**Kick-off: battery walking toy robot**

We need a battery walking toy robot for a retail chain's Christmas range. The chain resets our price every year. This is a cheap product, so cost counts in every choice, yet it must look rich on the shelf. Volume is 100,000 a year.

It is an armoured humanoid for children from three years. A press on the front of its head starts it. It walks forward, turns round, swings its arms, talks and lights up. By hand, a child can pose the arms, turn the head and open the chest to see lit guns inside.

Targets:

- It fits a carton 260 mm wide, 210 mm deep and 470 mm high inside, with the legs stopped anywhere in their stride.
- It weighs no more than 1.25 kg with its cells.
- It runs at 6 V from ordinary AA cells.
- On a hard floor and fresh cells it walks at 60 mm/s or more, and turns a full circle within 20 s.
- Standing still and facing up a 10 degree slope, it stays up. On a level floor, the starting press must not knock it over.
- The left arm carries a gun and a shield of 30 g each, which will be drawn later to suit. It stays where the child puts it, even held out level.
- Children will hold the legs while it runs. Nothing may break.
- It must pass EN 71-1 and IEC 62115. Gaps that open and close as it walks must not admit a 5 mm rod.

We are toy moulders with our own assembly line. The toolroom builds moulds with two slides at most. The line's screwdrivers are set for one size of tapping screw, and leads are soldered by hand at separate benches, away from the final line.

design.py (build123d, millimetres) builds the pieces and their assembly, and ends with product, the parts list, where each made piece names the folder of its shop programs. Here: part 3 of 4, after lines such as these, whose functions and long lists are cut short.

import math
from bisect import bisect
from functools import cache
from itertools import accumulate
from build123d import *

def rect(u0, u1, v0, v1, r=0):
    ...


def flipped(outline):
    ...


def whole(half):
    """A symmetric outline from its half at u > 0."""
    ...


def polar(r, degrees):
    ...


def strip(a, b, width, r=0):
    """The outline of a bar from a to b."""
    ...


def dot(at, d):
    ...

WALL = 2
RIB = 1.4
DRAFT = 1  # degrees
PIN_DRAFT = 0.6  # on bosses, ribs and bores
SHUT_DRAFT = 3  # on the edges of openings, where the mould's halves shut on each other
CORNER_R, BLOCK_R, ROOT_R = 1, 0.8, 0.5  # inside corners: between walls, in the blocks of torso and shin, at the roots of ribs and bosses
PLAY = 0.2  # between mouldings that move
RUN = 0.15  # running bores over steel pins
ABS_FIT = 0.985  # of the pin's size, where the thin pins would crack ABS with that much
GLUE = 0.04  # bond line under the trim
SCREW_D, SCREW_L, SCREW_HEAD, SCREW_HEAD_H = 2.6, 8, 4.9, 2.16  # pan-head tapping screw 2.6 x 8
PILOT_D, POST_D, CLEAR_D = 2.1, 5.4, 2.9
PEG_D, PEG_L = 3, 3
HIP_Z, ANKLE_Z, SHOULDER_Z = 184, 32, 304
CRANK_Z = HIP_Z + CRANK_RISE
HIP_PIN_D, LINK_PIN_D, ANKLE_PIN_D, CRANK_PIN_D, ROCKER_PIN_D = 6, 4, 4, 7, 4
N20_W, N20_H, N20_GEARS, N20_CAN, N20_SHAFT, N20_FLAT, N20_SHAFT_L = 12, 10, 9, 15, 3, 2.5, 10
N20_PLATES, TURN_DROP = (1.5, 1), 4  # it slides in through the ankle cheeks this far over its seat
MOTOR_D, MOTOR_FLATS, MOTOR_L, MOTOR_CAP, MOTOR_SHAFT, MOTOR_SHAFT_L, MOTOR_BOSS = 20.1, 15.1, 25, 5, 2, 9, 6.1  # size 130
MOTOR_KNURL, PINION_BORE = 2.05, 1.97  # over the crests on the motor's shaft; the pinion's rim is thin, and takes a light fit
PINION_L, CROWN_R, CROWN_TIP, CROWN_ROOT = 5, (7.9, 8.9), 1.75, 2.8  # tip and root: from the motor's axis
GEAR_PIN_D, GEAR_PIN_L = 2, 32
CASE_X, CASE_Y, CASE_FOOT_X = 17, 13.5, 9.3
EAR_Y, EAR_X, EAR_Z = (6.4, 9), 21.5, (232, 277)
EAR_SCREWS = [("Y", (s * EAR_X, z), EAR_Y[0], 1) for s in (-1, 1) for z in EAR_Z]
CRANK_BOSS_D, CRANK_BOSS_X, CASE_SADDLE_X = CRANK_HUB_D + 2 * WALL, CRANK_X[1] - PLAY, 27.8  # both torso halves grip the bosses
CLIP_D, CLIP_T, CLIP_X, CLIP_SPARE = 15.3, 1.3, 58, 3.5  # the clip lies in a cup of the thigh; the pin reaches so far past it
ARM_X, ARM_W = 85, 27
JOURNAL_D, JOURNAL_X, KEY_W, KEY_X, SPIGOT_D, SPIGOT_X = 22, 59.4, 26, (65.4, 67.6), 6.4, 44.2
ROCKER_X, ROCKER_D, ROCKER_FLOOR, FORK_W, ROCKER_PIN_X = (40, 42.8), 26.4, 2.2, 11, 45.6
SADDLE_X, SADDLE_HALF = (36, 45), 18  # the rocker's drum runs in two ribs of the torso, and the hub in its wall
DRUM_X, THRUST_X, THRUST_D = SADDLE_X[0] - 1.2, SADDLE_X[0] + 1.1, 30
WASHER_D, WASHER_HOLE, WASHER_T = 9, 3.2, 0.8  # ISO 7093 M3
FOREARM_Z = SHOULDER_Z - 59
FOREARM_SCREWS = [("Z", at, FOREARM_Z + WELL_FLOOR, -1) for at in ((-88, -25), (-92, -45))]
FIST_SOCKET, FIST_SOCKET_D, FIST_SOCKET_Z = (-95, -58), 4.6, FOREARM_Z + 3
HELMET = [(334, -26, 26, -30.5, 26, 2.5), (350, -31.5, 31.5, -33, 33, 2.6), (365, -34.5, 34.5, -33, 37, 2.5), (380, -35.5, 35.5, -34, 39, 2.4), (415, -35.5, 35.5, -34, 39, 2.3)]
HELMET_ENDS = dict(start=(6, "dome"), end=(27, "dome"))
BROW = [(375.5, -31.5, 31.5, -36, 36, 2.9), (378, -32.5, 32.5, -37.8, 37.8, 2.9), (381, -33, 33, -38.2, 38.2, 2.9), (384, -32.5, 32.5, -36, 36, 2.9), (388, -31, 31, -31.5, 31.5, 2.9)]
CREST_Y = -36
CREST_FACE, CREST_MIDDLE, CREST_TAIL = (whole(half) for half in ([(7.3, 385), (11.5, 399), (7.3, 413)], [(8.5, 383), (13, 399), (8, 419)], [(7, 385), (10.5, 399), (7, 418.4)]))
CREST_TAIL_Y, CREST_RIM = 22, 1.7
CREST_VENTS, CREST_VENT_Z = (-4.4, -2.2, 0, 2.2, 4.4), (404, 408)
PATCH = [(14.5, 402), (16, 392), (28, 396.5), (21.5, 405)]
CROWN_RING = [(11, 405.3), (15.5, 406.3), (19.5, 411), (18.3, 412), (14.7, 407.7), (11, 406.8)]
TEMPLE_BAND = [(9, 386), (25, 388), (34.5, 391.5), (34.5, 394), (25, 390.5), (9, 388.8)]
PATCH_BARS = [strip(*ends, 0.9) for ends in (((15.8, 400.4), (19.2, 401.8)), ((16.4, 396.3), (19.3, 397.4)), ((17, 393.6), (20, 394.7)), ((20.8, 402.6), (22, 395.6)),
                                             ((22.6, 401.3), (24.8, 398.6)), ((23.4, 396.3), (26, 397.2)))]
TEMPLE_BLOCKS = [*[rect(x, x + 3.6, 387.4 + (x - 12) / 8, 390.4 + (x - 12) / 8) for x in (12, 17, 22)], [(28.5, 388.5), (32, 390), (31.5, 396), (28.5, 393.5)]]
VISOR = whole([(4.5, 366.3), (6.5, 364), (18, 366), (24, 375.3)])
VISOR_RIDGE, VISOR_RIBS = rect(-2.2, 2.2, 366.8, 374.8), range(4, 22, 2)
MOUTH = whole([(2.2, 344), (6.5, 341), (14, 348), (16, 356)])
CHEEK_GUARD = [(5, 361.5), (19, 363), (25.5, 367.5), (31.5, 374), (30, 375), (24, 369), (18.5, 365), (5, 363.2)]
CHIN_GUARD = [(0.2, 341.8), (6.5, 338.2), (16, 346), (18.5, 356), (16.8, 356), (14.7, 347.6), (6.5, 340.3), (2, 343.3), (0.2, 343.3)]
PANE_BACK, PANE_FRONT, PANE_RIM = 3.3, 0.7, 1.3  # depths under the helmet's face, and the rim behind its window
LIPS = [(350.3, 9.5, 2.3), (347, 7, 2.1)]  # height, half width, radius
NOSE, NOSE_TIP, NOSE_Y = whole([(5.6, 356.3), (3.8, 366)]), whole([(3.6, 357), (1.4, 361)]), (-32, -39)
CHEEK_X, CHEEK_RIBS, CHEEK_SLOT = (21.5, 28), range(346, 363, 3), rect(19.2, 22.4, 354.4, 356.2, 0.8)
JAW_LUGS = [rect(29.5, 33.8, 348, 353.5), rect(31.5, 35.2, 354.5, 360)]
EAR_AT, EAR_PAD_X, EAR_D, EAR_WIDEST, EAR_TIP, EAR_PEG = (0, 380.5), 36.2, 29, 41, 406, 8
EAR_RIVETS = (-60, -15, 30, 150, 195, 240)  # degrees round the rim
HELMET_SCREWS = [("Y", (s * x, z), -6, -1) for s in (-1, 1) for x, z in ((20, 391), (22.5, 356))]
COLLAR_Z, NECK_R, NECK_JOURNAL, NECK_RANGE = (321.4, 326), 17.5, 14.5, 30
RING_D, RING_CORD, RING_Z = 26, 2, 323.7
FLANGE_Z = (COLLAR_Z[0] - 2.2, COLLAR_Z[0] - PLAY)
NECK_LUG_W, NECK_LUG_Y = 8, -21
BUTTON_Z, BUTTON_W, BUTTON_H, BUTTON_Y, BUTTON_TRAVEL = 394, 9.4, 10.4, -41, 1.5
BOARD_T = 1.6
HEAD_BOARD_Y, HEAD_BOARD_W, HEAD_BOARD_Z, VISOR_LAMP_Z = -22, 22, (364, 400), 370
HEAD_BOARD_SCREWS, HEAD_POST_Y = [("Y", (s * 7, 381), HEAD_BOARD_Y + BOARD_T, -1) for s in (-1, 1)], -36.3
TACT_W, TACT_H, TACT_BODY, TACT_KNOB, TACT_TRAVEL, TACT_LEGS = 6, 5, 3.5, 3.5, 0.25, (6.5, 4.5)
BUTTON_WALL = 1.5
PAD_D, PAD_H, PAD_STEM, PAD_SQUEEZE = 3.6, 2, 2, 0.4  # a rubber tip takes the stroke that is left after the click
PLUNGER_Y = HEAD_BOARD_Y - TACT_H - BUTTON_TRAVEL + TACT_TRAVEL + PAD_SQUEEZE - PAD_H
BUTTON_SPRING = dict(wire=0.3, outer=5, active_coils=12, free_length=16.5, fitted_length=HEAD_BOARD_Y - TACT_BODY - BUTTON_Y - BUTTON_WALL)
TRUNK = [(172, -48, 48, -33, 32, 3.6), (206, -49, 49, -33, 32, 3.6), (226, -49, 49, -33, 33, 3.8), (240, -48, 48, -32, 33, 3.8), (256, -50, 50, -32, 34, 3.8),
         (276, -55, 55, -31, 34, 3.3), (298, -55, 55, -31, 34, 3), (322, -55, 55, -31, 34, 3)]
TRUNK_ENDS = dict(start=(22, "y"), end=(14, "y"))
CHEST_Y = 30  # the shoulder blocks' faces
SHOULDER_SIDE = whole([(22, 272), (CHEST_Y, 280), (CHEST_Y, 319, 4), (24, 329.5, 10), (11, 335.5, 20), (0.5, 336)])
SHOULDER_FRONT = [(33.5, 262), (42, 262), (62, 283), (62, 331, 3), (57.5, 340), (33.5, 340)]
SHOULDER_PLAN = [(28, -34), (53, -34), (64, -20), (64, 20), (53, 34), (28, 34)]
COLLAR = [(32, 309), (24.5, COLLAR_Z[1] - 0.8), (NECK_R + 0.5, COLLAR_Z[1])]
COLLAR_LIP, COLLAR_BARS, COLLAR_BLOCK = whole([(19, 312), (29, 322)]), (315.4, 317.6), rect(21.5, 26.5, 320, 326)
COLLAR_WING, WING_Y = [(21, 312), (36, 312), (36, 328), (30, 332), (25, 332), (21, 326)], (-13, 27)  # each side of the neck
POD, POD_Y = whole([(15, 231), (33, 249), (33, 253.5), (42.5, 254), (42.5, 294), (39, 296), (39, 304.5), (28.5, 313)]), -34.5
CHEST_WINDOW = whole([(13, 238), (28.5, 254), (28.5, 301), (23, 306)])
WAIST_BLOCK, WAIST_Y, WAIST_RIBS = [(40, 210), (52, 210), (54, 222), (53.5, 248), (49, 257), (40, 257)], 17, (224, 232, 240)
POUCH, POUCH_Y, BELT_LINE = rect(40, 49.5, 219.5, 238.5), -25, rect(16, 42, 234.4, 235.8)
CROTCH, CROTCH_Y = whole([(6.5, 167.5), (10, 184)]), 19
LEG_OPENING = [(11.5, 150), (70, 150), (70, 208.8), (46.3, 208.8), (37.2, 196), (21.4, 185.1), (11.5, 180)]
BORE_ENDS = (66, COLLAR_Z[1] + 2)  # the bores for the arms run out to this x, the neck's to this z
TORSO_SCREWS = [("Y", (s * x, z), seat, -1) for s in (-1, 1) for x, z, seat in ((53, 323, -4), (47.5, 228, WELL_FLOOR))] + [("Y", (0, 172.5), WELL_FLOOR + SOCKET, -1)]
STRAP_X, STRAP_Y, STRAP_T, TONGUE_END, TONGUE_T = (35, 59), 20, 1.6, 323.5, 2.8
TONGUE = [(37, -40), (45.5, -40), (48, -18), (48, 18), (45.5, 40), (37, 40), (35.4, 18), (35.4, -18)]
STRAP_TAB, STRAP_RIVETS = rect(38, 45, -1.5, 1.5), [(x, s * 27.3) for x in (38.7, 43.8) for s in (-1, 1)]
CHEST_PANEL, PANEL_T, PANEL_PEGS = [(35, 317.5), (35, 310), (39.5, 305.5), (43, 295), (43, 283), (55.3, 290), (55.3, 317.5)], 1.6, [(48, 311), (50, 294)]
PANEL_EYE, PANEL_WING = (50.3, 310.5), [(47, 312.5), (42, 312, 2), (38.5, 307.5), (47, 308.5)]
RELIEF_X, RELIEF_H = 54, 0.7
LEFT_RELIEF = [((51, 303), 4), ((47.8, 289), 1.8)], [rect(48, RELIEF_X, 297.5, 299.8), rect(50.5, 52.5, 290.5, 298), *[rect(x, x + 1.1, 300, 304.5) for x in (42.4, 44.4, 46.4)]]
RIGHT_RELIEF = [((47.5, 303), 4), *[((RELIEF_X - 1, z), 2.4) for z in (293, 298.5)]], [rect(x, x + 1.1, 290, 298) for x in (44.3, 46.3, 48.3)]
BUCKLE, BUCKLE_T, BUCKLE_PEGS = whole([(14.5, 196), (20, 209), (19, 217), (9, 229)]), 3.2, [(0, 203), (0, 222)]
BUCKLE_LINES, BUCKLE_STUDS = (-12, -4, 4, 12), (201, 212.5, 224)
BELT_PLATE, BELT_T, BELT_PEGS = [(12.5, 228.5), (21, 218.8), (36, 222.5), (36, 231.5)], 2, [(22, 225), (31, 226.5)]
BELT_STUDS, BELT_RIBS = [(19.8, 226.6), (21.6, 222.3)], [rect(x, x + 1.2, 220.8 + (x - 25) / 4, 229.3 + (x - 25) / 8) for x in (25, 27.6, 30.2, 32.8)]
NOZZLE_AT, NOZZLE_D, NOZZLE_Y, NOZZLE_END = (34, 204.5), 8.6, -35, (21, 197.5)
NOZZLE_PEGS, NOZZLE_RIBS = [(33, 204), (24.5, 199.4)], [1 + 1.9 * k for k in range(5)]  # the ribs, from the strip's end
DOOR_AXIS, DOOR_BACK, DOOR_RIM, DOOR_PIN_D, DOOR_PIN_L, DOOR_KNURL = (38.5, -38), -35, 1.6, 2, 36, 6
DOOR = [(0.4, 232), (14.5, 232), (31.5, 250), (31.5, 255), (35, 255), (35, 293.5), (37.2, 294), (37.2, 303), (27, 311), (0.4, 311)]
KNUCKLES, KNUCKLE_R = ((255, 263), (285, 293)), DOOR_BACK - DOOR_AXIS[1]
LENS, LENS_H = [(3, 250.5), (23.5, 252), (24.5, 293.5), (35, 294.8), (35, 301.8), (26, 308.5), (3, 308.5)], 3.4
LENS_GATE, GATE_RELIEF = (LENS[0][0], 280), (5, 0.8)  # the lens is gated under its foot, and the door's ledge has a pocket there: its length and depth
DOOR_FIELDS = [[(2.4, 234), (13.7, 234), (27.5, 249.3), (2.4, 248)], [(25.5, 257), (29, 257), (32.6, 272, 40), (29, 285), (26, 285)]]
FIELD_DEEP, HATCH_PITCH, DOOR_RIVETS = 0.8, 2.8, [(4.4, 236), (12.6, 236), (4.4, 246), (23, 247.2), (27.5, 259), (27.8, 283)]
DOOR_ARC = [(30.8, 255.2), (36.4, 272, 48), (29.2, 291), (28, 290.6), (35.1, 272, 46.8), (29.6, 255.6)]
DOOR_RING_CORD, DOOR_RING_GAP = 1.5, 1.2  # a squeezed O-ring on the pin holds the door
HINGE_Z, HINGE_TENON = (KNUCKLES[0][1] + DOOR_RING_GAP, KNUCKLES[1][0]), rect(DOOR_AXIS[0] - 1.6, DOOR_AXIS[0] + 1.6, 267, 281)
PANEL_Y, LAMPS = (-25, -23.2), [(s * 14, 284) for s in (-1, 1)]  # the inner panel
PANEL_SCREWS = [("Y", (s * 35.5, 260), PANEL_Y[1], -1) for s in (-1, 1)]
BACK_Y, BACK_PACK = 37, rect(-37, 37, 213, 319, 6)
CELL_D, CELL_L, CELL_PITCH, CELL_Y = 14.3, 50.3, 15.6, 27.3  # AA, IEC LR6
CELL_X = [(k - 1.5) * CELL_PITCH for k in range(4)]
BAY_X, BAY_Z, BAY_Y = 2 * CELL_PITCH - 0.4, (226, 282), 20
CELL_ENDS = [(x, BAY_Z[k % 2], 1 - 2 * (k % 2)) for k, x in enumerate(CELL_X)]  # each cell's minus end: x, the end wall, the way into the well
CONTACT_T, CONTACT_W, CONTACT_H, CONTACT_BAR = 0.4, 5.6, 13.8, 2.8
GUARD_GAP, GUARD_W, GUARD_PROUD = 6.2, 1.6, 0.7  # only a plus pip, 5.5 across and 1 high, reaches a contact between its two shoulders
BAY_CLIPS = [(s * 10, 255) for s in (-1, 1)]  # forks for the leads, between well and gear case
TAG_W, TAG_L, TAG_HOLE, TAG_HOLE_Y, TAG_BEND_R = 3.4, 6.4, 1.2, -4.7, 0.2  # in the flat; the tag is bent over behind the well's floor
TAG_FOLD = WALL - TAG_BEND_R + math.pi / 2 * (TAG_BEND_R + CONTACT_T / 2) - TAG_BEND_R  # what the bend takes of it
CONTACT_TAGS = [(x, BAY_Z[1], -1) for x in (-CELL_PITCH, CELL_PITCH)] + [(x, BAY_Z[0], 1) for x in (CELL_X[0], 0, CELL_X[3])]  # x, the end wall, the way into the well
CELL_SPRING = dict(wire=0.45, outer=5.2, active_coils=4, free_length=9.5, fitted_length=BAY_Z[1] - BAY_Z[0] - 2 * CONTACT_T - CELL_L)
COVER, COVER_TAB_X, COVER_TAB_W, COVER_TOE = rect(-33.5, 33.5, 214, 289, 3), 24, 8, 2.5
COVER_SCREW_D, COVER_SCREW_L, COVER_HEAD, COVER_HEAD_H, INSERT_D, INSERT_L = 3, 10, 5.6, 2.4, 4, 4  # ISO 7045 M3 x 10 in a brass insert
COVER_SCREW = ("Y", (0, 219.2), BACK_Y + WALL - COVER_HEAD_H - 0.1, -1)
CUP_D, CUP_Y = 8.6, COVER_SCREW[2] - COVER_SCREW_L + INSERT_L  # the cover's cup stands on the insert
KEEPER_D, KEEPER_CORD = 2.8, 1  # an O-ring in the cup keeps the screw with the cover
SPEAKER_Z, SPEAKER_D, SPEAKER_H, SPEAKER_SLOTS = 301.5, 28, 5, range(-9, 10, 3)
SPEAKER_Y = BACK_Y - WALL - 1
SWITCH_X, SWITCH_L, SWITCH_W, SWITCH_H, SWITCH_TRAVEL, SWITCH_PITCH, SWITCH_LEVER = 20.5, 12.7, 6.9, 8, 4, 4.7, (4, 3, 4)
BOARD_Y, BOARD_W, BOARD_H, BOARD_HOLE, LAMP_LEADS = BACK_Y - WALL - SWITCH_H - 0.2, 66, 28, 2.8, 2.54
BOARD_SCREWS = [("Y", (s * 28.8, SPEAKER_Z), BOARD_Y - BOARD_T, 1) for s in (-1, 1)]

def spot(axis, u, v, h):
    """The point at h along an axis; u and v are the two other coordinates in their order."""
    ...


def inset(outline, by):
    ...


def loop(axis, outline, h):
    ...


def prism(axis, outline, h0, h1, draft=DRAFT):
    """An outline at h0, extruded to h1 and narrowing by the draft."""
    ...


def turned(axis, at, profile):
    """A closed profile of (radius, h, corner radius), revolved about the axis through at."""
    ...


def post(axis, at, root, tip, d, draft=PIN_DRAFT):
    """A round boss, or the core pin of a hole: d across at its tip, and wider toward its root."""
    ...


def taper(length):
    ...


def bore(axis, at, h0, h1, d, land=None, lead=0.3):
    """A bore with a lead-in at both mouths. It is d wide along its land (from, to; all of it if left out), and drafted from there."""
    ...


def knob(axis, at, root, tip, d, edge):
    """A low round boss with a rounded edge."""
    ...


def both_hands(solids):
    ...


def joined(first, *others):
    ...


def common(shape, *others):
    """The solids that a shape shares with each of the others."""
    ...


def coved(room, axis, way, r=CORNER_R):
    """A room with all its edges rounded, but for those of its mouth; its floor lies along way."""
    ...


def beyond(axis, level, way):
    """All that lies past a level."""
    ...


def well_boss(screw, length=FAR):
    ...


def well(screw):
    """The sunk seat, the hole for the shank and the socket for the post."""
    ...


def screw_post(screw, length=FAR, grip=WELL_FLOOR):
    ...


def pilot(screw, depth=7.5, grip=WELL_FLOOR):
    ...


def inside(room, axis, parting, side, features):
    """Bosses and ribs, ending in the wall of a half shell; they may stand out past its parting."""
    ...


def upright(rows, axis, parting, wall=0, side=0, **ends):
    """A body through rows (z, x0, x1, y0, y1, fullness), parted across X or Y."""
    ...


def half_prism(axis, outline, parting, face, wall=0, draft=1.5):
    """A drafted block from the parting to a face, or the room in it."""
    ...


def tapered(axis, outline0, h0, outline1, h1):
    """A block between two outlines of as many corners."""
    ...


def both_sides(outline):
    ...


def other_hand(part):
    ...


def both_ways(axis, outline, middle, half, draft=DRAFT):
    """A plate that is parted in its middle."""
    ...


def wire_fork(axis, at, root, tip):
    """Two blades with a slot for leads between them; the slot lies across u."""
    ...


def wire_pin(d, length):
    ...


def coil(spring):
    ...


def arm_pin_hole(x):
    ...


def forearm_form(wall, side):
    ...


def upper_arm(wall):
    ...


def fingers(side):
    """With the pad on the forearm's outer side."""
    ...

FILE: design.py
def fist_socket(wall):
    return post("Z", FIST_SOCKET, FOREARM_Z + 18, FIST_SOCKET_Z - wall, FIST_SOCKET_D + 2 * wall)


def make_right_arm_top():
    with BuildPart() as arm:
        add(forearm_form(0, 1))
        add(fingers(1) + [upper_arm(0)])
        add(common(forearm_form(-0.8, 1), prism("Z", rect(-115, -65, -19, -15), FOREARM_Z, FOREARM_Z + 18)))  # cuff
        for room in (forearm_form(WALL, 1), upper_arm(WALL), arm_pin_hole(-ARM_X)):
            add(room, mode=Mode.SUBTRACT)
        add(inside(forearm_form(WALL / 2, 1), "Z", FOREARM_Z, 1, [well_boss(s) for s in FOREARM_SCREWS] + [fist_socket(RIB)]))
        fillet(arm.edges(Select.NEW), ROOT_R)
        add([well(s) for s in FOREARM_SCREWS] + [fist_socket(0)], mode=Mode.SUBTRACT)
    return arm.part


def make_right_arm_bottom():
    with BuildPart() as arm:
        add(forearm_form(0, -1))
        add(fingers(-1))
        add(forearm_form(WALL, -1), mode=Mode.SUBTRACT)
        add(common(forearm_form(WALL / 2, -1), *[screw_post(s) for s in FOREARM_SCREWS]))
        add([pilot(s, 8) for s in FOREARM_SCREWS], mode=Mode.SUBTRACT)
    return arm.part


@cache
def helmet_form(wall, side):
    return upright(HELMET, "Y", 0, wall, side, **HELMET_ENDS)


def crest(wall, side):
    end, y = (CREST_FACE, CREST_Y) if side < 0 else (CREST_TAIL, CREST_TAIL_Y)
    return tapered("Y", inset(CREST_MIDDLE, wall), -side * bool(wall), inset(end, wall), y - side * wall)


def brow_room(wall):
    return common(upright(BROW, "Y", 0, wall, -1), prism("Y", rect(-28, 28, BROW[0][0] + wall, BROW[-1][0] - 1.5 - wall), -15, -40))[0]


def neck_end(side):
    """Its floor is the neck's lower rim, which rises from the seam."""
    return prism("Y", rect(-30, 30, FLANGE_Z[0] - 1, 350), -side, side * 30, SHUT_DRAFT)


def neck(side):
    groove = [(NECK_JOURNAL, RING_Z - 1.4), (RING_D / 2, RING_Z - 1.2), (RING_D / 2, RING_Z + 1.2), (NECK_JOURNAL, RING_Z + 1.4)]
    profile = [(0, FLANGE_Z[0] - 2), (NECK_R, FLANGE_Z[0] - 2), (NECK_R, FLANGE_Z[1] - 0.3), (NECK_JOURNAL, FLANGE_Z[1]), *groove, (NECK_JOURNAL, COLLAR_Z[1] + 0.1), (NECK_R, COLLAR_Z[1] + 0.4), (NECK_R, 339), (0, 339)]
    return common(common(turned("Z", (0, 0), profile), beyond("Y", 0, side))[0], neck_end(side))[0]


def neck_room(wall):
    return turned("Z", (0, 0), [(0, FLANGE_Z[0] - 2), (RING_D / 2 - wall, FLANGE_Z[0] - 2), (RING_D / 2 - wall, COLLAR_Z[1] + wall - 0.5), (NECK_R - wall, COLLAR_Z[1] + wall + 0.5, CORNER_R), (NECK_R - wall, 341), (0, 341)])


def ear_notches(side):
    half = EAR_PEG / 2 + 0.05
    return [prism("Y", o, -side, side * half, 0) for o in both_sides(rect(28, 40, EAR_AT[1] - half, EAR_AT[1] + half))]


def helmet_half(side):
    pad = [(0, 30), (12, 30), (12, EAR_PAD_X), (0, EAR_PAD_X + 0.9)]
    with BuildPart() as helmet:
        add(helmet_form(0, side))
        add([crest(0, side), neck(side)])
        pads = common(beyond("Y", 0, side), *[turned("X", EAR_AT, [(r, s * x) for r, x in pad]) for s in (-1, 1)])
        add(pads + [prism("Y", o, 0, side * 6, 4) for lug in JAW_LUGS for o in both_sides(lug)])
        if side < 0:
            add(upright(BROW, "Y", 0, side=side))
            add(both_hands(common(helmet_form(-0.7, side), *[prism("Y", o, 0, -40, PIN_DRAFT) for o in (PATCH, CROWN_RING, TEMPLE_BAND)])))
            add(both_hands(common(helmet_form(-1.4, side), *[prism("Y", o, -4, -40, PIN_DRAFT) for o in (CHEEK_GUARD, CHIN_GUARD)])))
            cheeks = [rect(CHEEK_X[0] + (z - 346) / 5, CHEEK_X[1] - 2 + (z - 346) / 5, z, z + 1.7) for z in CHEEK_RIBS]
            add(both_hands(common(helmet_form(-1.1, side), *[prism("Y", o, -8, -36, PIN_DRAFT) for o in PATCH_BARS + TEMPLE_BLOCKS + cheeks])))
            add([prism("Y", o, -20, -40, 0).cut(helmet_form(0.7, side)) for o in both_sides(CHEEK_SLOT)], mode=Mode.SUBTRACT)
            neck_lug = prism("Y", rect(-NECK_LUG_W / 2, NECK_LUG_W / 2, FLANGE_Z[0] + 0.1, FLANGE_Z[1] - 0.4), NECK_LUG_Y, -NECK_JOURNAL, -DRAFT)
            add([tapered("Y", NOSE, NOSE_Y[0], NOSE_TIP, NOSE_Y[1]), neck_lug])
        add(helmet_form(WALL, side), mode=Mode.SUBTRACT)
        add([coved(crest(WALL, side), "Y", side), neck_room(WALL), *ear_notches(side)], mode=Mode.SUBTRACT)
    return helmet.part


def button_outline(play=0):
    return rect(-BUTTON_W / 2 - play, BUTTON_W / 2 + play, BUTTON_Z - BUTTON_H / 2 - play, BUTTON_Z + BUTTON_H / 2 + play, 1 + play)


def nose_room():
    return tapered("Y", inset(NOSE, 1.8), NOSE_Y[0] + 2.5, inset(NOSE, 3), NOSE_Y[0] - 2.5)


def make_helmet_front():
    with BuildPart() as helmet:
        add(helmet_half(-1))
        add(brow_room(WALL), mode=Mode.SUBTRACT)
        plate = prism("Y", inset(CREST_FACE, CREST_RIM), CREST_Y, CREST_Y - 0.6, 0)  # locates the crest frame
        vents = [prism("Y", rect(x - 0.55, x + 0.55, *CREST_VENT_Z), CREST_Y - 0.6, CREST_Y - 1.1, 0) for x in CREST_VENTS]
        posts = both_hands(common(helmet_form(WALL / 2, -1), *[screw_post(s) for s in HELMET_SCREWS[2:]])) + [screw_post(s, HEAD_BOARD_Y - HEAD_POST_Y, BOARD_T) for s in HEAD_BOARD_SCREWS]
        add([plate, *vents, *posts])
        pilots = [pilot(s, 12) for s in HELMET_SCREWS] + [pilot(s, 9, BOARD_T) for s in HEAD_BOARD_SCREWS]
        windows = [prism("Y", o, -20, -37, 0) for o in (VISOR, MOUTH)] + [prism("Y", button_outline(PLAY), -28, BUTTON_Y, 0)]
        add([*pilots, *windows, nose_room()], mode=Mode.SUBTRACT)
    return helmet.part


def make_helmet_back():
    with BuildPart() as helmet:
        add(helmet_half(1))
        add(inside(helmet_form(WALL / 2, 1), "Y", 0, 1, [well_boss(s) for s in HELMET_SCREWS]))
        fillet(helmet.edges(Select.NEW), ROOT_R)
        add([well(s) for s in HELMET_SCREWS], mode=Mode.SUBTRACT)
    return helmet.part


def make_crest_frame():
    with BuildPart() as frame:
        add(prism("Y", CREST_FACE, CREST_Y, CREST_Y - 1.6, 8))
        add([prism("Y", inset(CREST_FACE, CREST_RIM - GLUE), CREST_Y, CREST_Y - 2, 0)], mode=Mode.SUBTRACT)
    return frame.part


def pane(window, *reliefs):
    """What fills a window of the helmet from inside."""
    with BuildPart() as insert:
        add(common(helmet_form(WALL + GLUE, -1), prism("Y", inset(window, -PANE_RIM), -10, -40, 0)))
        add(common(helmet_form(PANE_FRONT, -1), prism("Y", inset(window, 0.15), -12, -40, 0)) + list(reliefs))
        add(helmet_form(PANE_BACK, -1), mode=Mode.SUBTRACT)
    return insert.part


def make_visor():
    ribs = common(prism("Y", inset(VISOR, 0.6), -14, -40, 0), *[prism("Y", rect(x - 0.45, x + 0.45, 360, 380), -14, -40, 0) for x in VISOR_RIBS])
    return pane(VISOR, *both_hands(common(helmet_form(PANE_FRONT - 0.3, -1), *ribs)), *common(helmet_form(0, -1), prism("Y", VISOR_RIDGE, -14, -40, 0)))


def make_mouth():
    lips = [Solid.revolve(Face(Wire([Edge.make_three_point_arc((-half, -31.2, z), (0, -31.2 + r, z), (half, -31.2, z)), Edge.make_line((half, -31.2, z), (-half, -31.2, z))])), 360, Axis((0, -31.2, z), (1, 0, 0)))
            for z, half, r in LIPS]
    return pane(MOUTH, *lips)

def ear_hollow():
    r = EAR_D / 2
    return turned("X", EAR_AT, [(0, EAR_PAD_X), (r - 3.2, EAR_PAD_X), (r - 3.4, EAR_WIDEST, WALL), (r - 7, EAR_WIDEST + 2.2, WALL), (0, EAR_WIDEST + 2.6)])


def ear_peg_hollow():
    half, z = EAR_PEG / 2 - RIB, EAR_AT[1]
    return prism("X", rect(-half, half, z - half, z + half, 0.8), EAR_PAD_X - 4, EAR_WIDEST + 2.5)


@cache
def make_ear_fin():
    r, z, half = EAR_D / 2, EAR_AT[1], EAR_PEG / 2
    with BuildPart() as ear:
        add(turned("X", EAR_AT, [(0, EAR_PAD_X), (r - 1.2, EAR_PAD_X), (r - 1.1, EAR_PAD_X + 1.6), (r - 0.2, EAR_PAD_X + 2), (r, EAR_WIDEST), (r - 1.5, EAR_WIDEST + 2.2, 2), (r - 7, EAR_WIDEST + 4.2, 6), (0, EAR_WIDEST + 4.5)]))
        blade = whole([(8, z + 7), (2.6, EAR_TIP, 1.6)])
        wedge = prism("Y", [(EAR_WIDEST - 2.6, z + 6), (EAR_WIDEST + 4, z + 6), (EAR_WIDEST + 2.6, EAR_TIP + 1), (EAR_WIDEST - 0.4, EAR_TIP + 1)], -10, 10, 0)
        add(common(wedge, joined(*both_ways("X", blade, EAR_WIDEST, 4, 10))))
        with Locations(*[(EAR_WIDEST, u, z + v) for u, v in (polar(r - 1, angle) for angle in EAR_RIVETS)]):
            Sphere(1.5)
        add(ear_hollow(), mode=Mode.SUBTRACT)
        add(prism("X", rect(-half - 0.08, half + 0.08, z - half - 0.08, z + half + 0.08, 0.8), EAR_WIDEST + 3, EAR_PAD_X - 4, PIN_DRAFT))
        fillet(ear.edges(Select.NEW), ROOT_R)
        add(coved(ear_peg_hollow(), "X", 1, ROOT_R), mode=Mode.SUBTRACT)
    return ear.part


def button_hollow():
    return prism("Y", inset(button_outline(), BUTTON_WALL)[:4], CREST_Y + WALL + RIB, BUTTON_Y + BUTTON_WALL, PIN_DRAFT)


def make_head_button():
    wall = CREST_Y + WALL
    with BuildPart() as button:
        add(prism("Y", button_outline(), wall + RIB, BUTTON_Y, PIN_DRAFT))
        chamfer(button.faces().sort_by(Axis.Y)[0].edges(), 0.6)
        add(prism("Y", rect(-7.2, 7.2, BUTTON_Z + 1, BUTTON_Z + 6.5, 1), wall, wall + RIB, 0))  # the flange behind the crest
        add([post("Y", (s * 5.9, BUTTON_Z + 3.5), wall + RIB, HEAD_BOARD_Y - BUTTON_TRAVEL, 2) for s in (-1, 1)])  # stops on the board
        add(button_hollow(), mode=Mode.SUBTRACT)
        add(post("Y", (0, BUTTON_Z), BUTTON_Y + 1, PLUNGER_Y, PAD_D + 0.2))
        add(post("Y", (0, BUTTON_Z), PLUNGER_Y, PLUNGER_Y - 2 * PAD_STEM, PAD_STEM - 0.2, 0), mode=Mode.SUBTRACT)
    return button.part


def make_button_pad():
    with BuildPart() as pad:
        add([knob("Z", (0, 0), 0, PAD_H, PAD_D, 0.3), knob("Z", (0, 0), 0, -PAD_STEM, PAD_STEM, 0.3)])
    return pad.part


def make_button_spring():
    return coil(BUTTON_SPRING)


def tact_holes():
    return [(s * TACT_LEGS[0] / 2, t * TACT_LEGS[1] / 2) for s in (-1, 1) for t in (-1, 1)]


def make_head_board():
    """Its origin lies under the push switch, and +y is up."""
    with BuildPart() as board:
        with BuildSketch():
            with Locations((0, sum(HEAD_BOARD_Z) / 2 - BUTTON_Z)):
                Rectangle(HEAD_BOARD_W, HEAD_BOARD_Z[1] - HEAD_BOARD_Z[0])
            with Locations(*[(x, z - BUTTON_Z) for _, (x, z), _, _ in HEAD_BOARD_SCREWS]):
                Circle(BOARD_HOLE / 2, mode=Mode.SUBTRACT)
            with Locations(*tact_holes()):
                Circle(0.55, mode=Mode.SUBTRACT)
            with Locations(*[(s * LAMP_LEADS / 2, VISOR_LAMP_Z - BUTTON_Z) for s in (-1, 1)]):
                Circle(0.45, mode=Mode.SUBTRACT)
        extrude(amount=BOARD_T)
    return board.part


@cache
def trunk_form(wall, side):
    return upright(TRUNK, "Y", 0, wall, side, **TRUNK_ENDS)


def shoulder_round(wall):
    return prism("X", inset(SHOULDER_SIDE, wall), 20, 70, 0)


def shoulder_block(wall, side):
    block = common(half_prism("Y", SHOULDER_FRONT, 0, side * 40, wall, DRAFT), shoulder_round(wall))[0]
    return common(block, prism("Z", inset(SHOULDER_PLAN, wall), 250, 350, 0))[0]


def collar(wall, side):
    profile = [(r - wall, z - wall * (z > COLLAR[0][1])) for r, z in COLLAR]
    drum = turned("Z", (0, 0), [(0, COLLAR[0][1] - 3), (25 - wall, COLLAR[0][1] - 3), *profile, (0, profile[-1][1])])
    return common(drum, beyond("Y", -side * bool(wall), side))[0]


@cache
def torso_blocks(wall, side):
    """What stands out of the trunk, or the rooms in it."""
    block = shoulder_block(wall, side)
    chest = prism("Y", inset(POD, wall), -12, POD_Y + wall) if side < 0 else prism("Y", inset(BACK_PACK, wall), 8, BACK_Y - wall)
    return [block, block.mirror(Plane.YZ), collar(wall, side), chest, half_prism("Y", CROTCH, 0, side * CROTCH_Y, wall),
            *[half_prism("Y", o, 0, side * WAIST_Y, wall) for o in both_sides(WAIST_BLOCK)], *[half_prism("Y", o, 0, WING_Y[side > 0], wall) for o in both_sides(COLLAR_WING)],
            *[half_prism("Y", o, 0, POUCH_Y, wall) for o in both_sides(POUCH) if side < 0]]


def torso_journals():
    """The bores for both arms and the neck."""
    return [*[post("X", (0, SHOULDER_Z), s * 56, s * BORE_ENDS[0], JOURNAL_D + PLAY, 0) for s in (-1, 1)],
            post("Z", (0, 0), COLLAR_Z[0] - 1, BORE_ENDS[1], 2 * (NECK_JOURNAL + PLAY), 0)]


def torso_openings(side):
    """For the legs and the straps' tabs."""
    tab = [p[0] for p in inset(STRAP_TAB, -0.1)]
    return [*[prism("Y", o, -side, side * 36, SHUT_DRAFT) for o in both_sides(LEG_OPENING)],
            *[prism("Y", o, -side, side * (STRAP_TAB[2][1] + 0.1), 0) for o in both_sides(rect(min(tab), max(tab), 332, 341))]]


def torso_half(side):
    with BuildPart() as torso:
        add(trunk_form(0, side))
        for block in torso_blocks(0, side):
            add(block)
        add([prism("Y", o, 0, side * (WAIST_Y - 1), 2) for z in WAIST_RIBS for o in both_sides(rect(52.5, 55.3, z, z + 4.5))])
        if side < 0:
            add([prism("Y", COLLAR_LIP, -18, -29.5, 12), prism("Y", COLLAR_LIP, -18, -8, -DRAFT)])
            add([prism("Y", rect(-9, 9, z, z + 1.1), -29.5, -30.1, 10) for z in COLLAR_BARS] + [prism("Y", o, -12, -21.5, 5) for o in both_sides(COLLAR_BLOCK)])
            add(on_trunk(0.5, *both_sides(BELT_LINE)))
        add(trunk_form(WALL, side), mode=Mode.SUBTRACT)
        add([coved(block, "Y", side, BLOCK_R) for block in torso_blocks(WALL, side)], mode=Mode.SUBTRACT)
        add(common(collar(WALL / 2, side), prism("Y", rect(-NECK_R, NECK_R, COLLAR_Z[0], COLLAR_Z[1]), 0, side * 30, -PIN_DRAFT)))  # the neck's bearing
        add(torso_openings(side) + torso_journals(), mode=Mode.SUBTRACT)
    return torso.part


def torso_bosses(side):
    """The screw posts in front, the wells' bosses behind."""
    blocks = torso_blocks(WALL / 2, side)
    rooms = [blocks[0], trunk_form(WALL / 2, side).fuse(blocks[5], *blocks[9:10]), blocks[4]]
    shoulder, waist, crotch = [inside(room, "Y", 0, side, [screw_post(s) if side < 0 else well_boss(s)]) for room, s in zip(rooms, TORSO_SCREWS[2:])]
    return both_hands(shoulder + waist) + crotch


def saddles(side):
    """Half-round ribs: two for each arm rocker, and one round each crank boss of the gear case."""
    blocks = torso_blocks(WALL / 2, side)
    room = trunk_form(WALL / 2, side).fuse(blocks[0], blocks[3])

    def rib(x, z, d, tip, root):
        grow = taper(BACK_Y)
        plate = tapered("Y", rect(x - RIB / 2, x + RIB / 2, z - tip, z + tip), 0, rect(x - RIB / 2 - grow, x + RIB / 2 + grow, z - tip - 1, z + root), side * BACK_Y)
        return plate.cut(post("X", (0, z), x - WALL, x + WALL, d, 0))

    ribs = [rib(x, SHOULDER_Z, ROCKER_D + 2 * taper(end - x) + PLAY, SADDLE_HALF, SADDLE_HALF + 1) for x, end in zip(SADDLE_X, (DRUM_X, JOURNAL_X))]
    ribs.append(rib(CASE_SADDLE_X, CRANK_Z, CRANK_BOSS_D + PLAY / 2, CRANK_BOSS_D / 2 + 4.5, 22))
    return both_hands(common(room, *ribs))


def free_root(edge):
    """All the saddles' roots but those of the inner pair, which run into the shoulders' walls."""
    return abs(abs(edge.center().X) - SADDLE_X[0]) > WALL


def peg_holes(places):
    return [post("Y", at, -40, -22, PEG_D + 0.1, 0) for at in places]


def make_torso_front():
    corner = Vector(NECK_LUG_W / 2, NECK_LUG_Y).rotate(Axis.Z, NECK_RANGE)
    paired = PANEL_PEGS + BELT_PEGS + NOZZLE_PEGS
    with BuildPart() as torso:
        add(torso_half(-1))
        add(saddles(-1) + [screw_post(s, PANEL_Y[0] - POD_Y - 1, PANEL_Y[1] - PANEL_Y[0]) for s in PANEL_SCREWS])
        fillet(torso.edges(Select.NEW).filter_by(free_root), ROOT_R)
        neck_stops = common(collar(WALL / 2, -1), *[prism("Y", o, -14, -30, -PIN_DRAFT) for o in both_sides(rect(corner.X + 0.03, corner.X + 3, FLANGE_Z[0] - 0.5, COLLAR_Z[0] + 1))])
        tie = prism("Y", rect(-2, 2, CROTCH[0][1] + 1.2, TORSO_SCREWS[-1][1][1]), 0, 1 - CROTCH_Y, -PIN_DRAFT)  # from the lowest post to the wall
        door_stops = [prism("Y", rect(-5, 5, z, z + 2.5), POD_Y, DOOR_BACK, 0) for z in (233.5, 307.5)]
        add([*torso_bosses(-1), *neck_stops, tie, *door_stops])
        pilots = [pilot(s, 11) for s in TORSO_SCREWS] + [pilot(s, 7.6, PANEL_Y[1] - PANEL_Y[0]) for s in PANEL_SCREWS]
        windows = [prism("Y", o, POD_Y - 1, POD_Y + WALL + 0.5, 0) for o in [CHEST_WINDOW, *both_sides(inset(HINGE_TENON, -GLUE))]]
        add(pilots + windows + peg_holes(BUCKLE_PEGS + paired + flipped(paired)), mode=Mode.SUBTRACT)
    return torso.part


def bay(wall):
    """The battery well, or its outside."""
    outline = rect(-BAY_X - wall, BAY_X + wall, BAY_Z[0] - wall, BAY_Z[1] + wall, CORNER_R + wall)
    return prism("Y", outline, BAY_Y - wall, BACK_Y - wall / 4 + 0.1 * (not wall), -PIN_DRAFT if not wall else -DRAFT / 2 - 0.1)


def bay_room():
    """The well, less its dividers and guards. Its floor is coved, but for the two ends, where the contacts stand on it."""
    flat = CELL_X[-1] + CONTACT_W / 2 + PLAY
    with BuildPart() as room:
        add(coved(bay(0), "Y", -1, BLOCK_R))
        add(common(bay(0), prism("X", rect(0, BACK_Y, BAY_Z[0] - 1, BAY_Z[1] + 1), -flat, flat, 0)))
        add([prism("Y", rect(x - 0.45, x + 0.45, BAY_Z[0] + 8, BAY_Z[1] - 8), CELL_Y + 1, BAY_Y - 1, -PIN_DRAFT) for x in (-CELL_PITCH, 0, CELL_PITCH)], mode=Mode.SUBTRACT)
        fillet(room.edges(Select.NEW), ROOT_R)
        add(cell_guards(), mode=Mode.SUBTRACT)
        add([tag_slot(*tag) for tag in CONTACT_TAGS])
    return room.part


def cup_recess(wall):
    """Where the cover's cup slides."""
    r, z = CUP_D / 2 + 2 * RUN + wall, COVER_SCREW[1][1]
    return prism("Y", rect(-r, r, z - r - COVER_TOE - PLAY, z + r, r - 0.3), CUP_Y - wall, BACK_Y + 0.1 if not wall else BACK_Y - 1, -PIN_DRAFT)


def insert_hole():
    return post("Y", COVER_SCREW[1], CUP_Y, CUP_Y - INSERT_L - 1.5, INSERT_D, 0)


def tag_slot(x, z, way):
    """A funnel in the well's floor that guides a contact's tag."""
    side = [(BAY_Y + 0.5, 0), (BAY_Y + 0.5, 1.4), (BAY_Y - 1.2, CONTACT_T + PLAY), (BAY_Y - WALL - 0.5, CONTACT_T + PLAY), (BAY_Y - WALL - 0.5, 0)]
    return prism("X", [(y, z + way * h) for y, h in side], x - TAG_W / 2 - PLAY / 2, x + TAG_W / 2 + PLAY / 2, 0)


def cell_guards():
    """The shoulders on both sides of each plus contact."""
    top = BAY_Y + CONTACT_H - CONTACT_BAR - PLAY
    return [prism("Y", rect(u - GUARD_W / 2, u + GUARD_W / 2, *sorted((wall + way, wall - way * (CONTACT_T + GUARD_PROUD)))), BAY_Y - 0.5, top, PIN_DRAFT)
            for x, z, way in CELL_ENDS for wall in [sum(BAY_Z) - z] for u in (x - (GUARD_GAP + GUARD_W) / 2, x + (GUARD_GAP + GUARD_W) / 2)]


def ear_ribs():
    """A web ties each pair of the gear case's posts together, and a gusset braces each post."""
    outlines = [rect(EAR_X - RIB / 2, EAR_X + RIB / 2, *EAR_Z), *[rect(EAR_X, CASE_SADDLE_X, z - RIB / 2, z + RIB / 2) for z in EAR_Z]]
    return [prism("Y", o, EAR_Y[1] + 0.6, BAY_Y - 1, -PIN_DRAFT) for outline in outlines for o in both_sides(outline)]


def make_torso_back():
    inner, top = BACK_Y - WALL, COVER[2][1]
    with BuildPart() as torso:
        add(torso_half(1))
        add(bay(WALL))
        fillet(torso.edges(Select.NEW), ROOT_R)
        posts = [screw_post(s, BAY_Y - EAR_Y[1] - 1, EAR_Y[1] - EAR_Y[0]) for s in EAR_SCREWS] + [screw_post(s, inner - BOARD_Y + 1, BOARD_T) for s in BOARD_SCREWS]
        add(saddles(1) + posts + ear_ribs())
        fillet(torso.edges(Select.NEW).filter_by(free_root), ROOT_R)
        cup = [post("Y", COVER_SCREW[1], CUP_Y, CUP_Y - INSERT_L - 3, 2 * INSERT_D), *common(trunk_form(WALL / 2, 1).fuse(torso_blocks(WALL / 2, 1)[3]), cup_recess(RIB))]
        forks = [blade for at in BAY_CLIPS for blade in wire_fork("Y", at, BAY_Y - 1, CASE_Y + 0.4)]
        add([*torso_bosses(1), *cup, *forks, post("Y", (0, SPEAKER_Z), inner + 1, SPEAKER_Y - 2, SPEAKER_D + 3.4)])
        speaker_seat = [post("Y", (0, SPEAKER_Z), SPEAKER_Y - 2, SPEAKER_Y, SPEAKER_D + 0.1), post("Y", (0, SPEAKER_Z), SPEAKER_Y, inner, SPEAKER_D - 4)]
        holes = [well(s) for s in TORSO_SCREWS] + [pilot(s, 8, EAR_Y[1] - EAR_Y[0]) for s in EAR_SCREWS] + [pilot(s, 7.8, BOARD_T) for s in BOARD_SCREWS]
        slots = [rect(x - 0.8, x + 0.8, SPEAKER_Z - h, SPEAKER_Z + h, 0.7) for x in SPEAKER_SLOTS for h in [math.sqrt(11.3 ** 2 - x * x)]]
        slots.append(rect(SWITCH_X - 2, SWITCH_X + 2, SPEAKER_Z - 4.5, SPEAKER_Z + 4.5))
        slots += both_sides(rect(COVER_TAB_X - COVER_TAB_W / 2 - PLAY, COVER_TAB_X + COVER_TAB_W / 2 + PLAY, top - COVER_TOE - 2, top + PLAY))
        add([bay_room(), cup_recess(0), insert_hole(), *speaker_seat, *holes, *[prism("Y", o, inner - 0.5, BACK_Y + 1, 0) for o in slots]], mode=Mode.SUBTRACT)
    return torso.part


def cover_well():
    return post("Y", COVER_SCREW[1], BACK_Y + WALL, COVER_SCREW[2], COVER_HEAD + 0.6)


def make_battery_cover():
    _, at, seat, _ = COVER_SCREW
    top, face, under = COVER[2][1], BACK_Y + WALL, BACK_Y - WALL - 0.1
    tab = prism("X", [(BACK_Y, top - 1.8), (under - 1.4, top - 1.6), (under - 1.4, top + COVER_TOE), (under, top + COVER_TOE), (under, top + 0.1), (BACK_Y, top)], -40, 40, 0)
    widths = both_sides(rect(COVER_TAB_X - COVER_TAB_W / 2, COVER_TAB_X + COVER_TAB_W / 2, top - 5, top + 5))
    with BuildPart() as cover:
        add(prism("Y", COVER, BACK_Y, face, 5))
        add(common(tab, *[prism("Y", o, face, under - 2) for o in widths]))
        add([prism("Y", rect(0.4 - BAY_X, BAY_X - 0.4, z - RIB / 2, z + RIB / 2), BACK_Y, CELL_Y + CELL_D / 2 + PLAY, 0) for z in (BAY_Z[0] + 12, BAY_Z[1] - 12)])  # these keep the cells down
        add(post("Y", at, BACK_Y, CUP_Y, CUP_D))
        add([cover_well(), post("Y", at, seat, CUP_Y, COVER_SCREW_D + 0.3, 0), post("Y", at, CUP_Y, seat - 1.2, KEEPER_D + 2 * KEEPER_CORD)], mode=Mode.SUBTRACT)
    return cover.part


def end_outline():
    """A plate that stands on the well's floor (y = 0), with its solder tag."""
    return whole([(TAG_W / 2, -TAG_L, 0.6), (TAG_W / 2, 0), (CONTACT_W / 2, 0, 0.6), (CONTACT_W / 2, CONTACT_H, 1.5)])


def bridge_outline():
    """Two plates and the tag hang from a bar, which passes over the well's shoulders."""
    inner, outer, bar = (CELL_PITCH - CONTACT_W) / 2, (CELL_PITCH + CONTACT_W) / 2, CONTACT_H - CONTACT_BAR
    return whole([(TAG_W / 2, -TAG_L, 0.6), (TAG_W / 2, bar, 0.6), (inner, bar, 0.6), (inner, 0, 0.6), (outer, 0, 0.6), (outer, CONTACT_H, 1.5)])


def flat_contact(outline):
    with BuildPart() as plate:
        add(prism("Z", outline, 0, CONTACT_T, 0))
        with Locations((0, TAG_HOLE_Y)):
            Hole(TAG_HOLE / 2)
    return plate.part


def contact(outline):
    """As fitted: the tag is bent down behind the floor."""
    r, t, end = TAG_BEND_R, CONTACT_T, TAG_FOLD - TAG_L
    with BuildPart() as plate:
        add(common(flat_contact(outline), beyond("Y", 0, 1)))
        add(prism("X", [(0, 0), (-WALL, 0, r), (-WALL, end), (-WALL - t, end), (-WALL - t, t, r + t), (0, t)], -TAG_W / 2, TAG_W / 2, 0))
        add(post("Y", (0, TAG_FOLD + TAG_HOLE_Y), 0, -2 * WALL, TAG_HOLE, 0), mode=Mode.SUBTRACT)
    return plate.part


def make_end_contact():
    return contact(end_outline())


def make_bridge_contact():
    return contact(bridge_outline())


def make_cell_spring():
    return coil(CELL_SPRING)


def make_main_board():
    """Its +x is the robot's, its +y is up, and its parts face the front."""
    with BuildPart() as board:
        with BuildSketch():
            Rectangle(BOARD_W, BOARD_H)
            with Locations(*[(x, 0) for _, (x, _), _, _ in BOARD_SCREWS]):
                Circle(BOARD_HOLE / 2, mode=Mode.SUBTRACT)
            with Locations(*[(SWITCH_X, k * SWITCH_PITCH) for k in (-1, 0, 1)]):
                Circle(0.8, mode=Mode.SUBTRACT)
        extrude(amount=BOARD_T)
    return board.part


@cache
def make_shoulder_strap():
    with BuildPart() as strap:
        add(common(shoulder_round(-STRAP_T), prism("Z", rect(*STRAP_X, -STRAP_Y, STRAP_Y, 1), TONGUE_END, 345, 0)))
        add(common(shoulder_round(-TONGUE_T), prism("Z", TONGUE, TONGUE_END, 345, 0)))
        add(common(shoulder_round(-TONGUE_T - 0.9), *[post("Z", at, TONGUE_END, 345, 3, 0) for at in STRAP_RIVETS]))
        add(shoulder_round(-GLUE), mode=Mode.SUBTRACT)
        add(prism("Z", STRAP_TAB, 337, 333, 0))
    return strap.part


def chest_panel(dots, bars):
    face = -CHEST_Y - PANEL_T
    with BuildPart() as panel:
        add(prism("Y", CHEST_PANEL, -CHEST_Y, face, 8))
        add([knob("Y", PANEL_EYE, face, face - 1, 8, 0.4), *[knob("Y", at, face, face - RELIEF_H, d, 0.4) for at, d in dots]])
        add([prism("Y", o, face, face - RELIEF_H, 10) for o in [PANEL_WING, *bars]])
        add(post("Y", PANEL_EYE, face - 1, face - 0.1, 3, 20), mode=Mode.SUBTRACT)
        add([post("Y", at, -CHEST_Y - 1, PEG_L - CHEST_Y, PEG_D - 0.1) for at in PANEL_PEGS])
    return panel.part


def make_chest_panel_left():
    return chest_panel(*LEFT_RELIEF)


def make_chest_panel_right():
    return other_hand(chest_panel(*RIGHT_RELIEF))


def on_trunk(height, *outlines):
    """Plates that lie on the trunk's front."""
    return common(trunk_form(-height, -1), *[prism("Y", o, -18, -42, 0) for o in outlines])


def trunk_pegs(places):
    return [peg.cut(trunk_form(WALL, -1)) for peg in common(trunk_form(-1, -1), *[post("Y", at, -18, -42, PEG_D, 0) for at in places])]


def make_buckle():
    with BuildPart() as buckle:
        add(on_trunk(BUCKLE_T, BUCKLE))
        add(on_trunk(BUCKLE_T + 0.7, *[dot((0, z), 4) for z in BUCKLE_STUDS]))
        add([prism("Y", rect(x - 0.5, x + 0.5, 197.5, 227.5 - max(abs(x) - 7, 0) * 1.2), -30, -42, 0).cut(trunk_form(0.5 - BUCKLE_T, -1)) for x in BUCKLE_LINES], mode=Mode.SUBTRACT)
        add(trunk_form(-GLUE, -1), mode=Mode.SUBTRACT)
        add(trunk_pegs(BUCKLE_PEGS))
    return buckle.part


@cache
def make_belt_plate_left():
    with BuildPart() as plate:
        add(on_trunk(BELT_T, BELT_PLATE))
        add(on_trunk(BELT_T + 0.6, *[dot(at, 3.4) for at in BELT_STUDS], *BELT_RIBS))
        add(trunk_form(-GLUE, -1), mode=Mode.SUBTRACT)
        add(trunk_pegs(BELT_PEGS))
    return plate.part


def make_belt_plate_right():
    return other_hand(make_belt_plate_left())


@cache
def make_nozzle_left():
    end, way = Vector(NOZZLE_END), (Vector(NOZZLE_AT) - Vector(NOZZLE_END)).normalized()
    with BuildPart() as nozzle:
        add(on_trunk(2.4, strip(NOZZLE_AT, NOZZLE_END, 6.4, 1)))
        add(on_trunk(2.8, *[strip(tuple(end + way * at), tuple(end + way * (at + 0.9)), 5.4) for at in NOZZLE_RIBS]))
        add(knob("Y", NOZZLE_AT, -24, NOZZLE_Y, NOZZLE_D, 1))
        add([trunk_form(-GLUE, -1), post("Y", NOZZLE_AT, NOZZLE_Y, NOZZLE_Y + 2.5, 3, 3)], mode=Mode.SUBTRACT)
        add(trunk_pegs(NOZZLE_PEGS))
    return nozzle.part


def make_nozzle_right():
    return other_hand(make_nozzle_left())


def door_pin_hole(way):
    """The core pin of the lower (-1) or upper (1) knuckle."""
    r, mouth = (DOOR_PIN_D + RUN) / 2, HINGE_Z[way > 0]
    return turned("Z", DOOR_AXIS, [(u, mouth + way * h) for u, h in ((0, 0), (r, 0), (r, 3), (r + taper(7), 10), (r + taper(7), 30), (0, 30))])


def hatched(field, floor):
    """Diamond studs that fill a field, clear of its rivets."""
    room, half = Face(loop("Y", inset(field, 1.1), floor)), HATCH_PITCH / 2
    grid = [(half * i, DOOR[0][1] + half * j) for i in range(25) for j in range(40) if (i + j) % 2]
    places = [at for at in grid if room.is_inside(spot("Y", *at, floor)) and min(math.dist(at, rivet) for rivet in DOOR_RIVETS) > 2]
    return [prism("Y", [(u + du, v + dv) for du, dv in (polar(1, 90 * k) for k in range(4))], floor, floor - 0.4, 35) for u, v in places]


def gate_pocket():
    (x, z), (length, depth) = LENS_GATE, GATE_RELIEF
    return prism("Y", rect(x - 0.1, x + 1.5, z - length / 2, z + length / 2), DOOR_AXIS[1], DOOR_AXIS[1] + depth, 0)


@cache
def make_door_left():
    x, y = DOOR_AXIS
    floor = y - DOOR_RIM + FIELD_DEEP
    knuckle = [(x - 4.5, DOOR_BACK), (x - 4.5, y - DOOR_RIM), (x - 1.5, y - KNUCKLE_R), (x + KNUCKLE_R, y - KNUCKLE_R, KNUCKLE_R), (x + KNUCKLE_R, DOOR_BACK, KNUCKLE_R)]
    with BuildPart() as door:
        add([prism("Y", DOOR, DOOR_BACK, y, 0), prism("Y", DOOR, y, y - DOOR_RIM, 20)])
        add([prism("Y", o, y, y - 3, 0) for o in [inset(LENS, -0.1)]] + [prism("Y", o, floor, y - 3, 0) for o in DOOR_FIELDS], mode=Mode.SUBTRACT)
        add([stud for field in DOOR_FIELDS for stud in hatched(field, floor)] + [knob("Y", at, floor, floor - 0.7, 1.6, 0.4) for at in DOOR_RIVETS])
        add(prism("Y", DOOR_ARC, y - DOOR_RIM, y - DOOR_RIM - 0.6, 15))
        add([prism("Z", knuckle, *span, 0) for span in KNUCKLES])
        add([prism("Y", inset(LENS, 1.5), DOOR_BACK, y, 0), door_pin_hole(-1), door_pin_hole(1)], mode=Mode.SUBTRACT)
        add(gate_pocket(), mode=Mode.SUBTRACT)
    return door.part


def make_door_right():
    return other_hand(make_door_left())


def lens_hollow():
    return prism("Y", inset(LENS, 2.4), DOOR_AXIS[1], DOOR_AXIS[1] - LENS_H + 1.8, 10)


@cache
def make_door_lens_left():
    y = DOOR_AXIS[1]
    with BuildPart() as lens:
        add([prism("Y", LENS, y, y - DOOR_RIM, 0), prism("Y", LENS, y - DOOR_RIM, y - LENS_H, 45)])
        add(lens_hollow(), mode=Mode.SUBTRACT)
    return lens.part


def make_door_lens_right():
    return other_hand(make_door_lens_left())


def hinge_bore():
    """It grips the pin from end to end, so that the pin is sheared at the knuckles and not bent."""
    return bore("Z", DOOR_AXIS, *HINGE_Z, DOOR_PIN_D * ABS_FIT, lead=0.15)


def make_door_hinge():
    (x, y), (low, high) = DOOR_AXIS, HINGE_Z
    with BuildPart() as hinge:
        add(common(post("Z", DOOR_AXIS, low, high, 5.6, 0), beyond("Y", y, -1)))
        add(prism("Y", rect(x - 2.8, x + 2.8, low, high), y, POD_Y))
        add([turned("Z", DOOR_AXIS, [(0, z - 1), (3.3, z - 0.5), (3.3, z + 0.5), (0, z + 1)]) for z in ((low + high) / 2 + 2.4 * (k - 1.5) for k in range(4))])
        add(prism("Y", HINGE_TENON, POD_Y, POD_Y + WALL + 0.5, 0))
        add(hinge_bore(), mode=Mode.SUBTRACT)
    return hinge.part


def make_door_pin():
    return wire_pin(DOOR_PIN_D, DOOR_PIN_L)


def make_inner_panel():
    """The guns behind the doors, each with a lamp in its muzzle."""
    face, back = PANEL_Y
    with BuildPart() as panel:
        add(prism("Y", inset(CHEST_WINDOW, -1.6), back, POD_Y + WALL + 0.1))
        add([prism("Y", rect(*sorted((math.copysign(28, x), x + math.copysign(3.6, x))), z - 3.6, z + 3.6, 2), back, face, 0) for _, (x, z), _, _ in PANEL_SCREWS])
        add(coved(prism("Y", inset(CHEST_WINDOW, 0.3), face, POD_Y, -DRAFT), "Y", 1), mode=Mode.SUBTRACT)
        add([post("Y", at, face + 0.5, POD_Y + 1, 11, 2) for at in LAMPS] + [prism("Y", rect(-16, 16, z, z + 1.6, ROOT_R), face + 0.5, face - 2.5) for z in range(250, 272, 5)])
        fillet(panel.edges(Select.NEW), ROOT_R)
        add([coved(post("Y", at, POD_Y, face - 1, 7.4, 2), "Y", 1) for at in LAMPS] + [post("Y", at, back, face - 1, 5.1, 0) for at in LAMPS], mode=Mode.SUBTRACT)
        add([post("Y", at, back, face, CLEAR_D, 0) for _, at, _, _ in PANEL_SCREWS], mode=Mode.SUBTRACT)
    return panel.part


def revolved(profile):
    with BuildPart() as part:
        add(turned("Z", (0, 0), profile))
    return part.part


def cross_recessed(profile):
    with BuildPart() as screw:
        add(turned("Z", (0, 0), profile))
        with Locations((0, 0, profile[-1][1])):
            for angle in (0, 90):
                Box(2.6, 0.6, 2.2, rotation=(0, 0, angle), mode=Mode.SUBTRACT)
    return screw.part


def make_screw():
    r, head = SCREW_D / 2, SCREW_HEAD / 2
    return cross_recessed([(0, -SCREW_L), (0.25, -SCREW_L), (r, 0.8 * SCREW_D - SCREW_L), (r, 0), (head, 0), (head, 1.25), (1.65, SCREW_HEAD_H), (0, SCREW_HEAD_H)])


def make_gear_pin():
    d, length = GEAR_PIN_D, GEAR_PIN_L
    return revolved([(0, 0), (0.4 * d, 0), (d / 2, d / 10), (d / 2, length - d / 10), (0.4 * d, length), (0, length)])


def make_shoulder_washer():
    return revolved(rect(WASHER_HOLE / 2, WASHER_D / 2, 0, WASHER_T))


def make_hip_clip():
    r = HIP_PIN_D / 2 - 0.02
    return revolved([(r, CLIP_T - 0.3), (r + 1.5, 0), (CLIP_D / 2, 0), (CLIP_D / 2, 0.3), (r + 1.6, 0.3), (r, CLIP_T)])


def o_ring(d, cord):
    with BuildPart() as ring:
        Torus((d + cord) / 2, cord / 2)
    return ring.part


def make_neck_ring():
    return o_ring(RING_D, RING_CORD)

def make_door_ring():
    return o_ring(DOOR_PIN_D, DOOR_RING_CORD)


def make_keeper_ring():
    return o_ring(KEEPER_D, KEEPER_CORD)


def make_cover_screw():
    r, head = COVER_SCREW_D / 2, COVER_HEAD / 2
    return cross_recessed([(0, -COVER_SCREW_L), (r - 0.35, -COVER_SCREW_L), (r, 0.36 - COVER_SCREW_L), (r, 0), (head, 0), (head, 1.08), (1.6, COVER_HEAD_H), (0, COVER_HEAD_H)])


def make_cover_insert():
    return revolved(rect(COVER_SCREW_D / 2, INSERT_D / 2, -INSERT_L, 0))


def make_cell():
    r = CELL_D / 2
    return revolved([(0, 0), (r - 0.4, 0), (r, 0.5), (r, CELL_L - 1.7), (r - 0.4, CELL_L - 1.2), (2.55, CELL_L - 1.2), (2.55, CELL_L), (0, CELL_L)])


def lamp(d, height):
    r = d / 2
    with BuildPart() as led:
        add(turned("Z", (0, 0), [(0, 0), (r + 0.4, 0), (r + 0.4, 1), (r, 1), (r, height, r - 0.15), (0, height)]))
        with GridLocations(LAMP_LEADS, 0, 2, 1):
            Box(0.5, 0.5, 4, align=(Align.CENTER, Align.CENTER, Align.MAX))
    return led.part


def make_chest_lamp():
    return lamp(5, 8.6)


def make_visor_lamp():
    return lamp(3, 5.16)


def motor_can(d, flats, top, length):
    return common(post("Z", (0, 0), top, top - length, d, 0), prism("Z", rect(-d, d, -flats / 2, flats / 2), top, top - length, 0))


def make_walk_motor():
    with BuildPart() as motor:
        add(motor_can(MOTOR_D, MOTOR_FLATS, 0, MOTOR_L - MOTOR_CAP))
        fillet(motor.faces().sort_by(Axis.Z)[-1].edges(), 0.9)
        add(motor_can(MOTOR_D - 1, MOTOR_FLATS - 1, MOTOR_CAP - MOTOR_L, MOTOR_CAP))
        add([post("Z", (0, 0), 0, 1.6, MOTOR_BOSS, 0), post("Z", (0, 0), -MOTOR_L, -MOTOR_L - 1.5, MOTOR_BOSS, 0)])
        Cylinder(MOTOR_SHAFT / 2 + 0.02, 5.2, mode=Mode.SUBTRACT)
        with Locations(*[(s * MOTOR_D / 3, 0, -MOTOR_L - 1.5) for s in (-1, 1)]):
            Box(0.4, 2, 3)  # terminals
    return motor.part


def make_walk_motor_shaft():
    """It is knurled where the pinion sits."""
    r, end, count = MOTOR_SHAFT / 2, MOTOR_SHAFT_L - 0.2, 16
    knurl = [polar(radius, 360 * (k + part) / count) for k in range(count) for radius, part in ((MOTOR_KNURL / 2, 0), (r - 0.05, 0.5))]
    with BuildPart() as shaft:
        add(turned("Z", (0, 0), [(0, -2.5), (r, -2.5), (r, end), (r - 0.2, MOTOR_SHAFT_L), (0, MOTOR_SHAFT_L)]))
        add(prism("Z", knurl, MOTOR_SHAFT_L - PINION_L + 0.2, end - 0.2, 0))
    return shaft.part


def make_turn_motor():
    end = -N20_GEARS - N20_CAN
    with BuildPart() as motor:
        add([prism("Z", rect(-N20_W / 2, N20_W / 2, -N20_H / 2, N20_H / 2), *span, 0) for span in ((0, -N20_PLATES[0]), (N20_PLATES[1] - N20_GEARS, -N20_GEARS))])
        add([post("Z", (s * (N20_W / 2 - 1.1), s * (1.1 - N20_H / 2)), -0.5, 0.5 - N20_GEARS, 2, 0) for s in (-1, 1)])
        add([post("Z", (-1.8, -1.8), 0.8 - N20_GEARS, 4 - N20_GEARS, 5.8, 0), post("Z", (0, 0), 0, 0.8, 4, 0), post("Z", (0, 0), end, end - 1, 5, 0)])
        add(motor_can(N20_W, N20_H, -N20_GEARS, N20_CAN))
        Cylinder(N20_SHAFT / 2 + 0.03, 4, mode=Mode.SUBTRACT)
        with Locations(*[(s * N20_W / 3, 0, end - 1.5) for s in (-1, 1)]):
            Box(0.4, 1.8, 3)  # terminals
    return motor.part
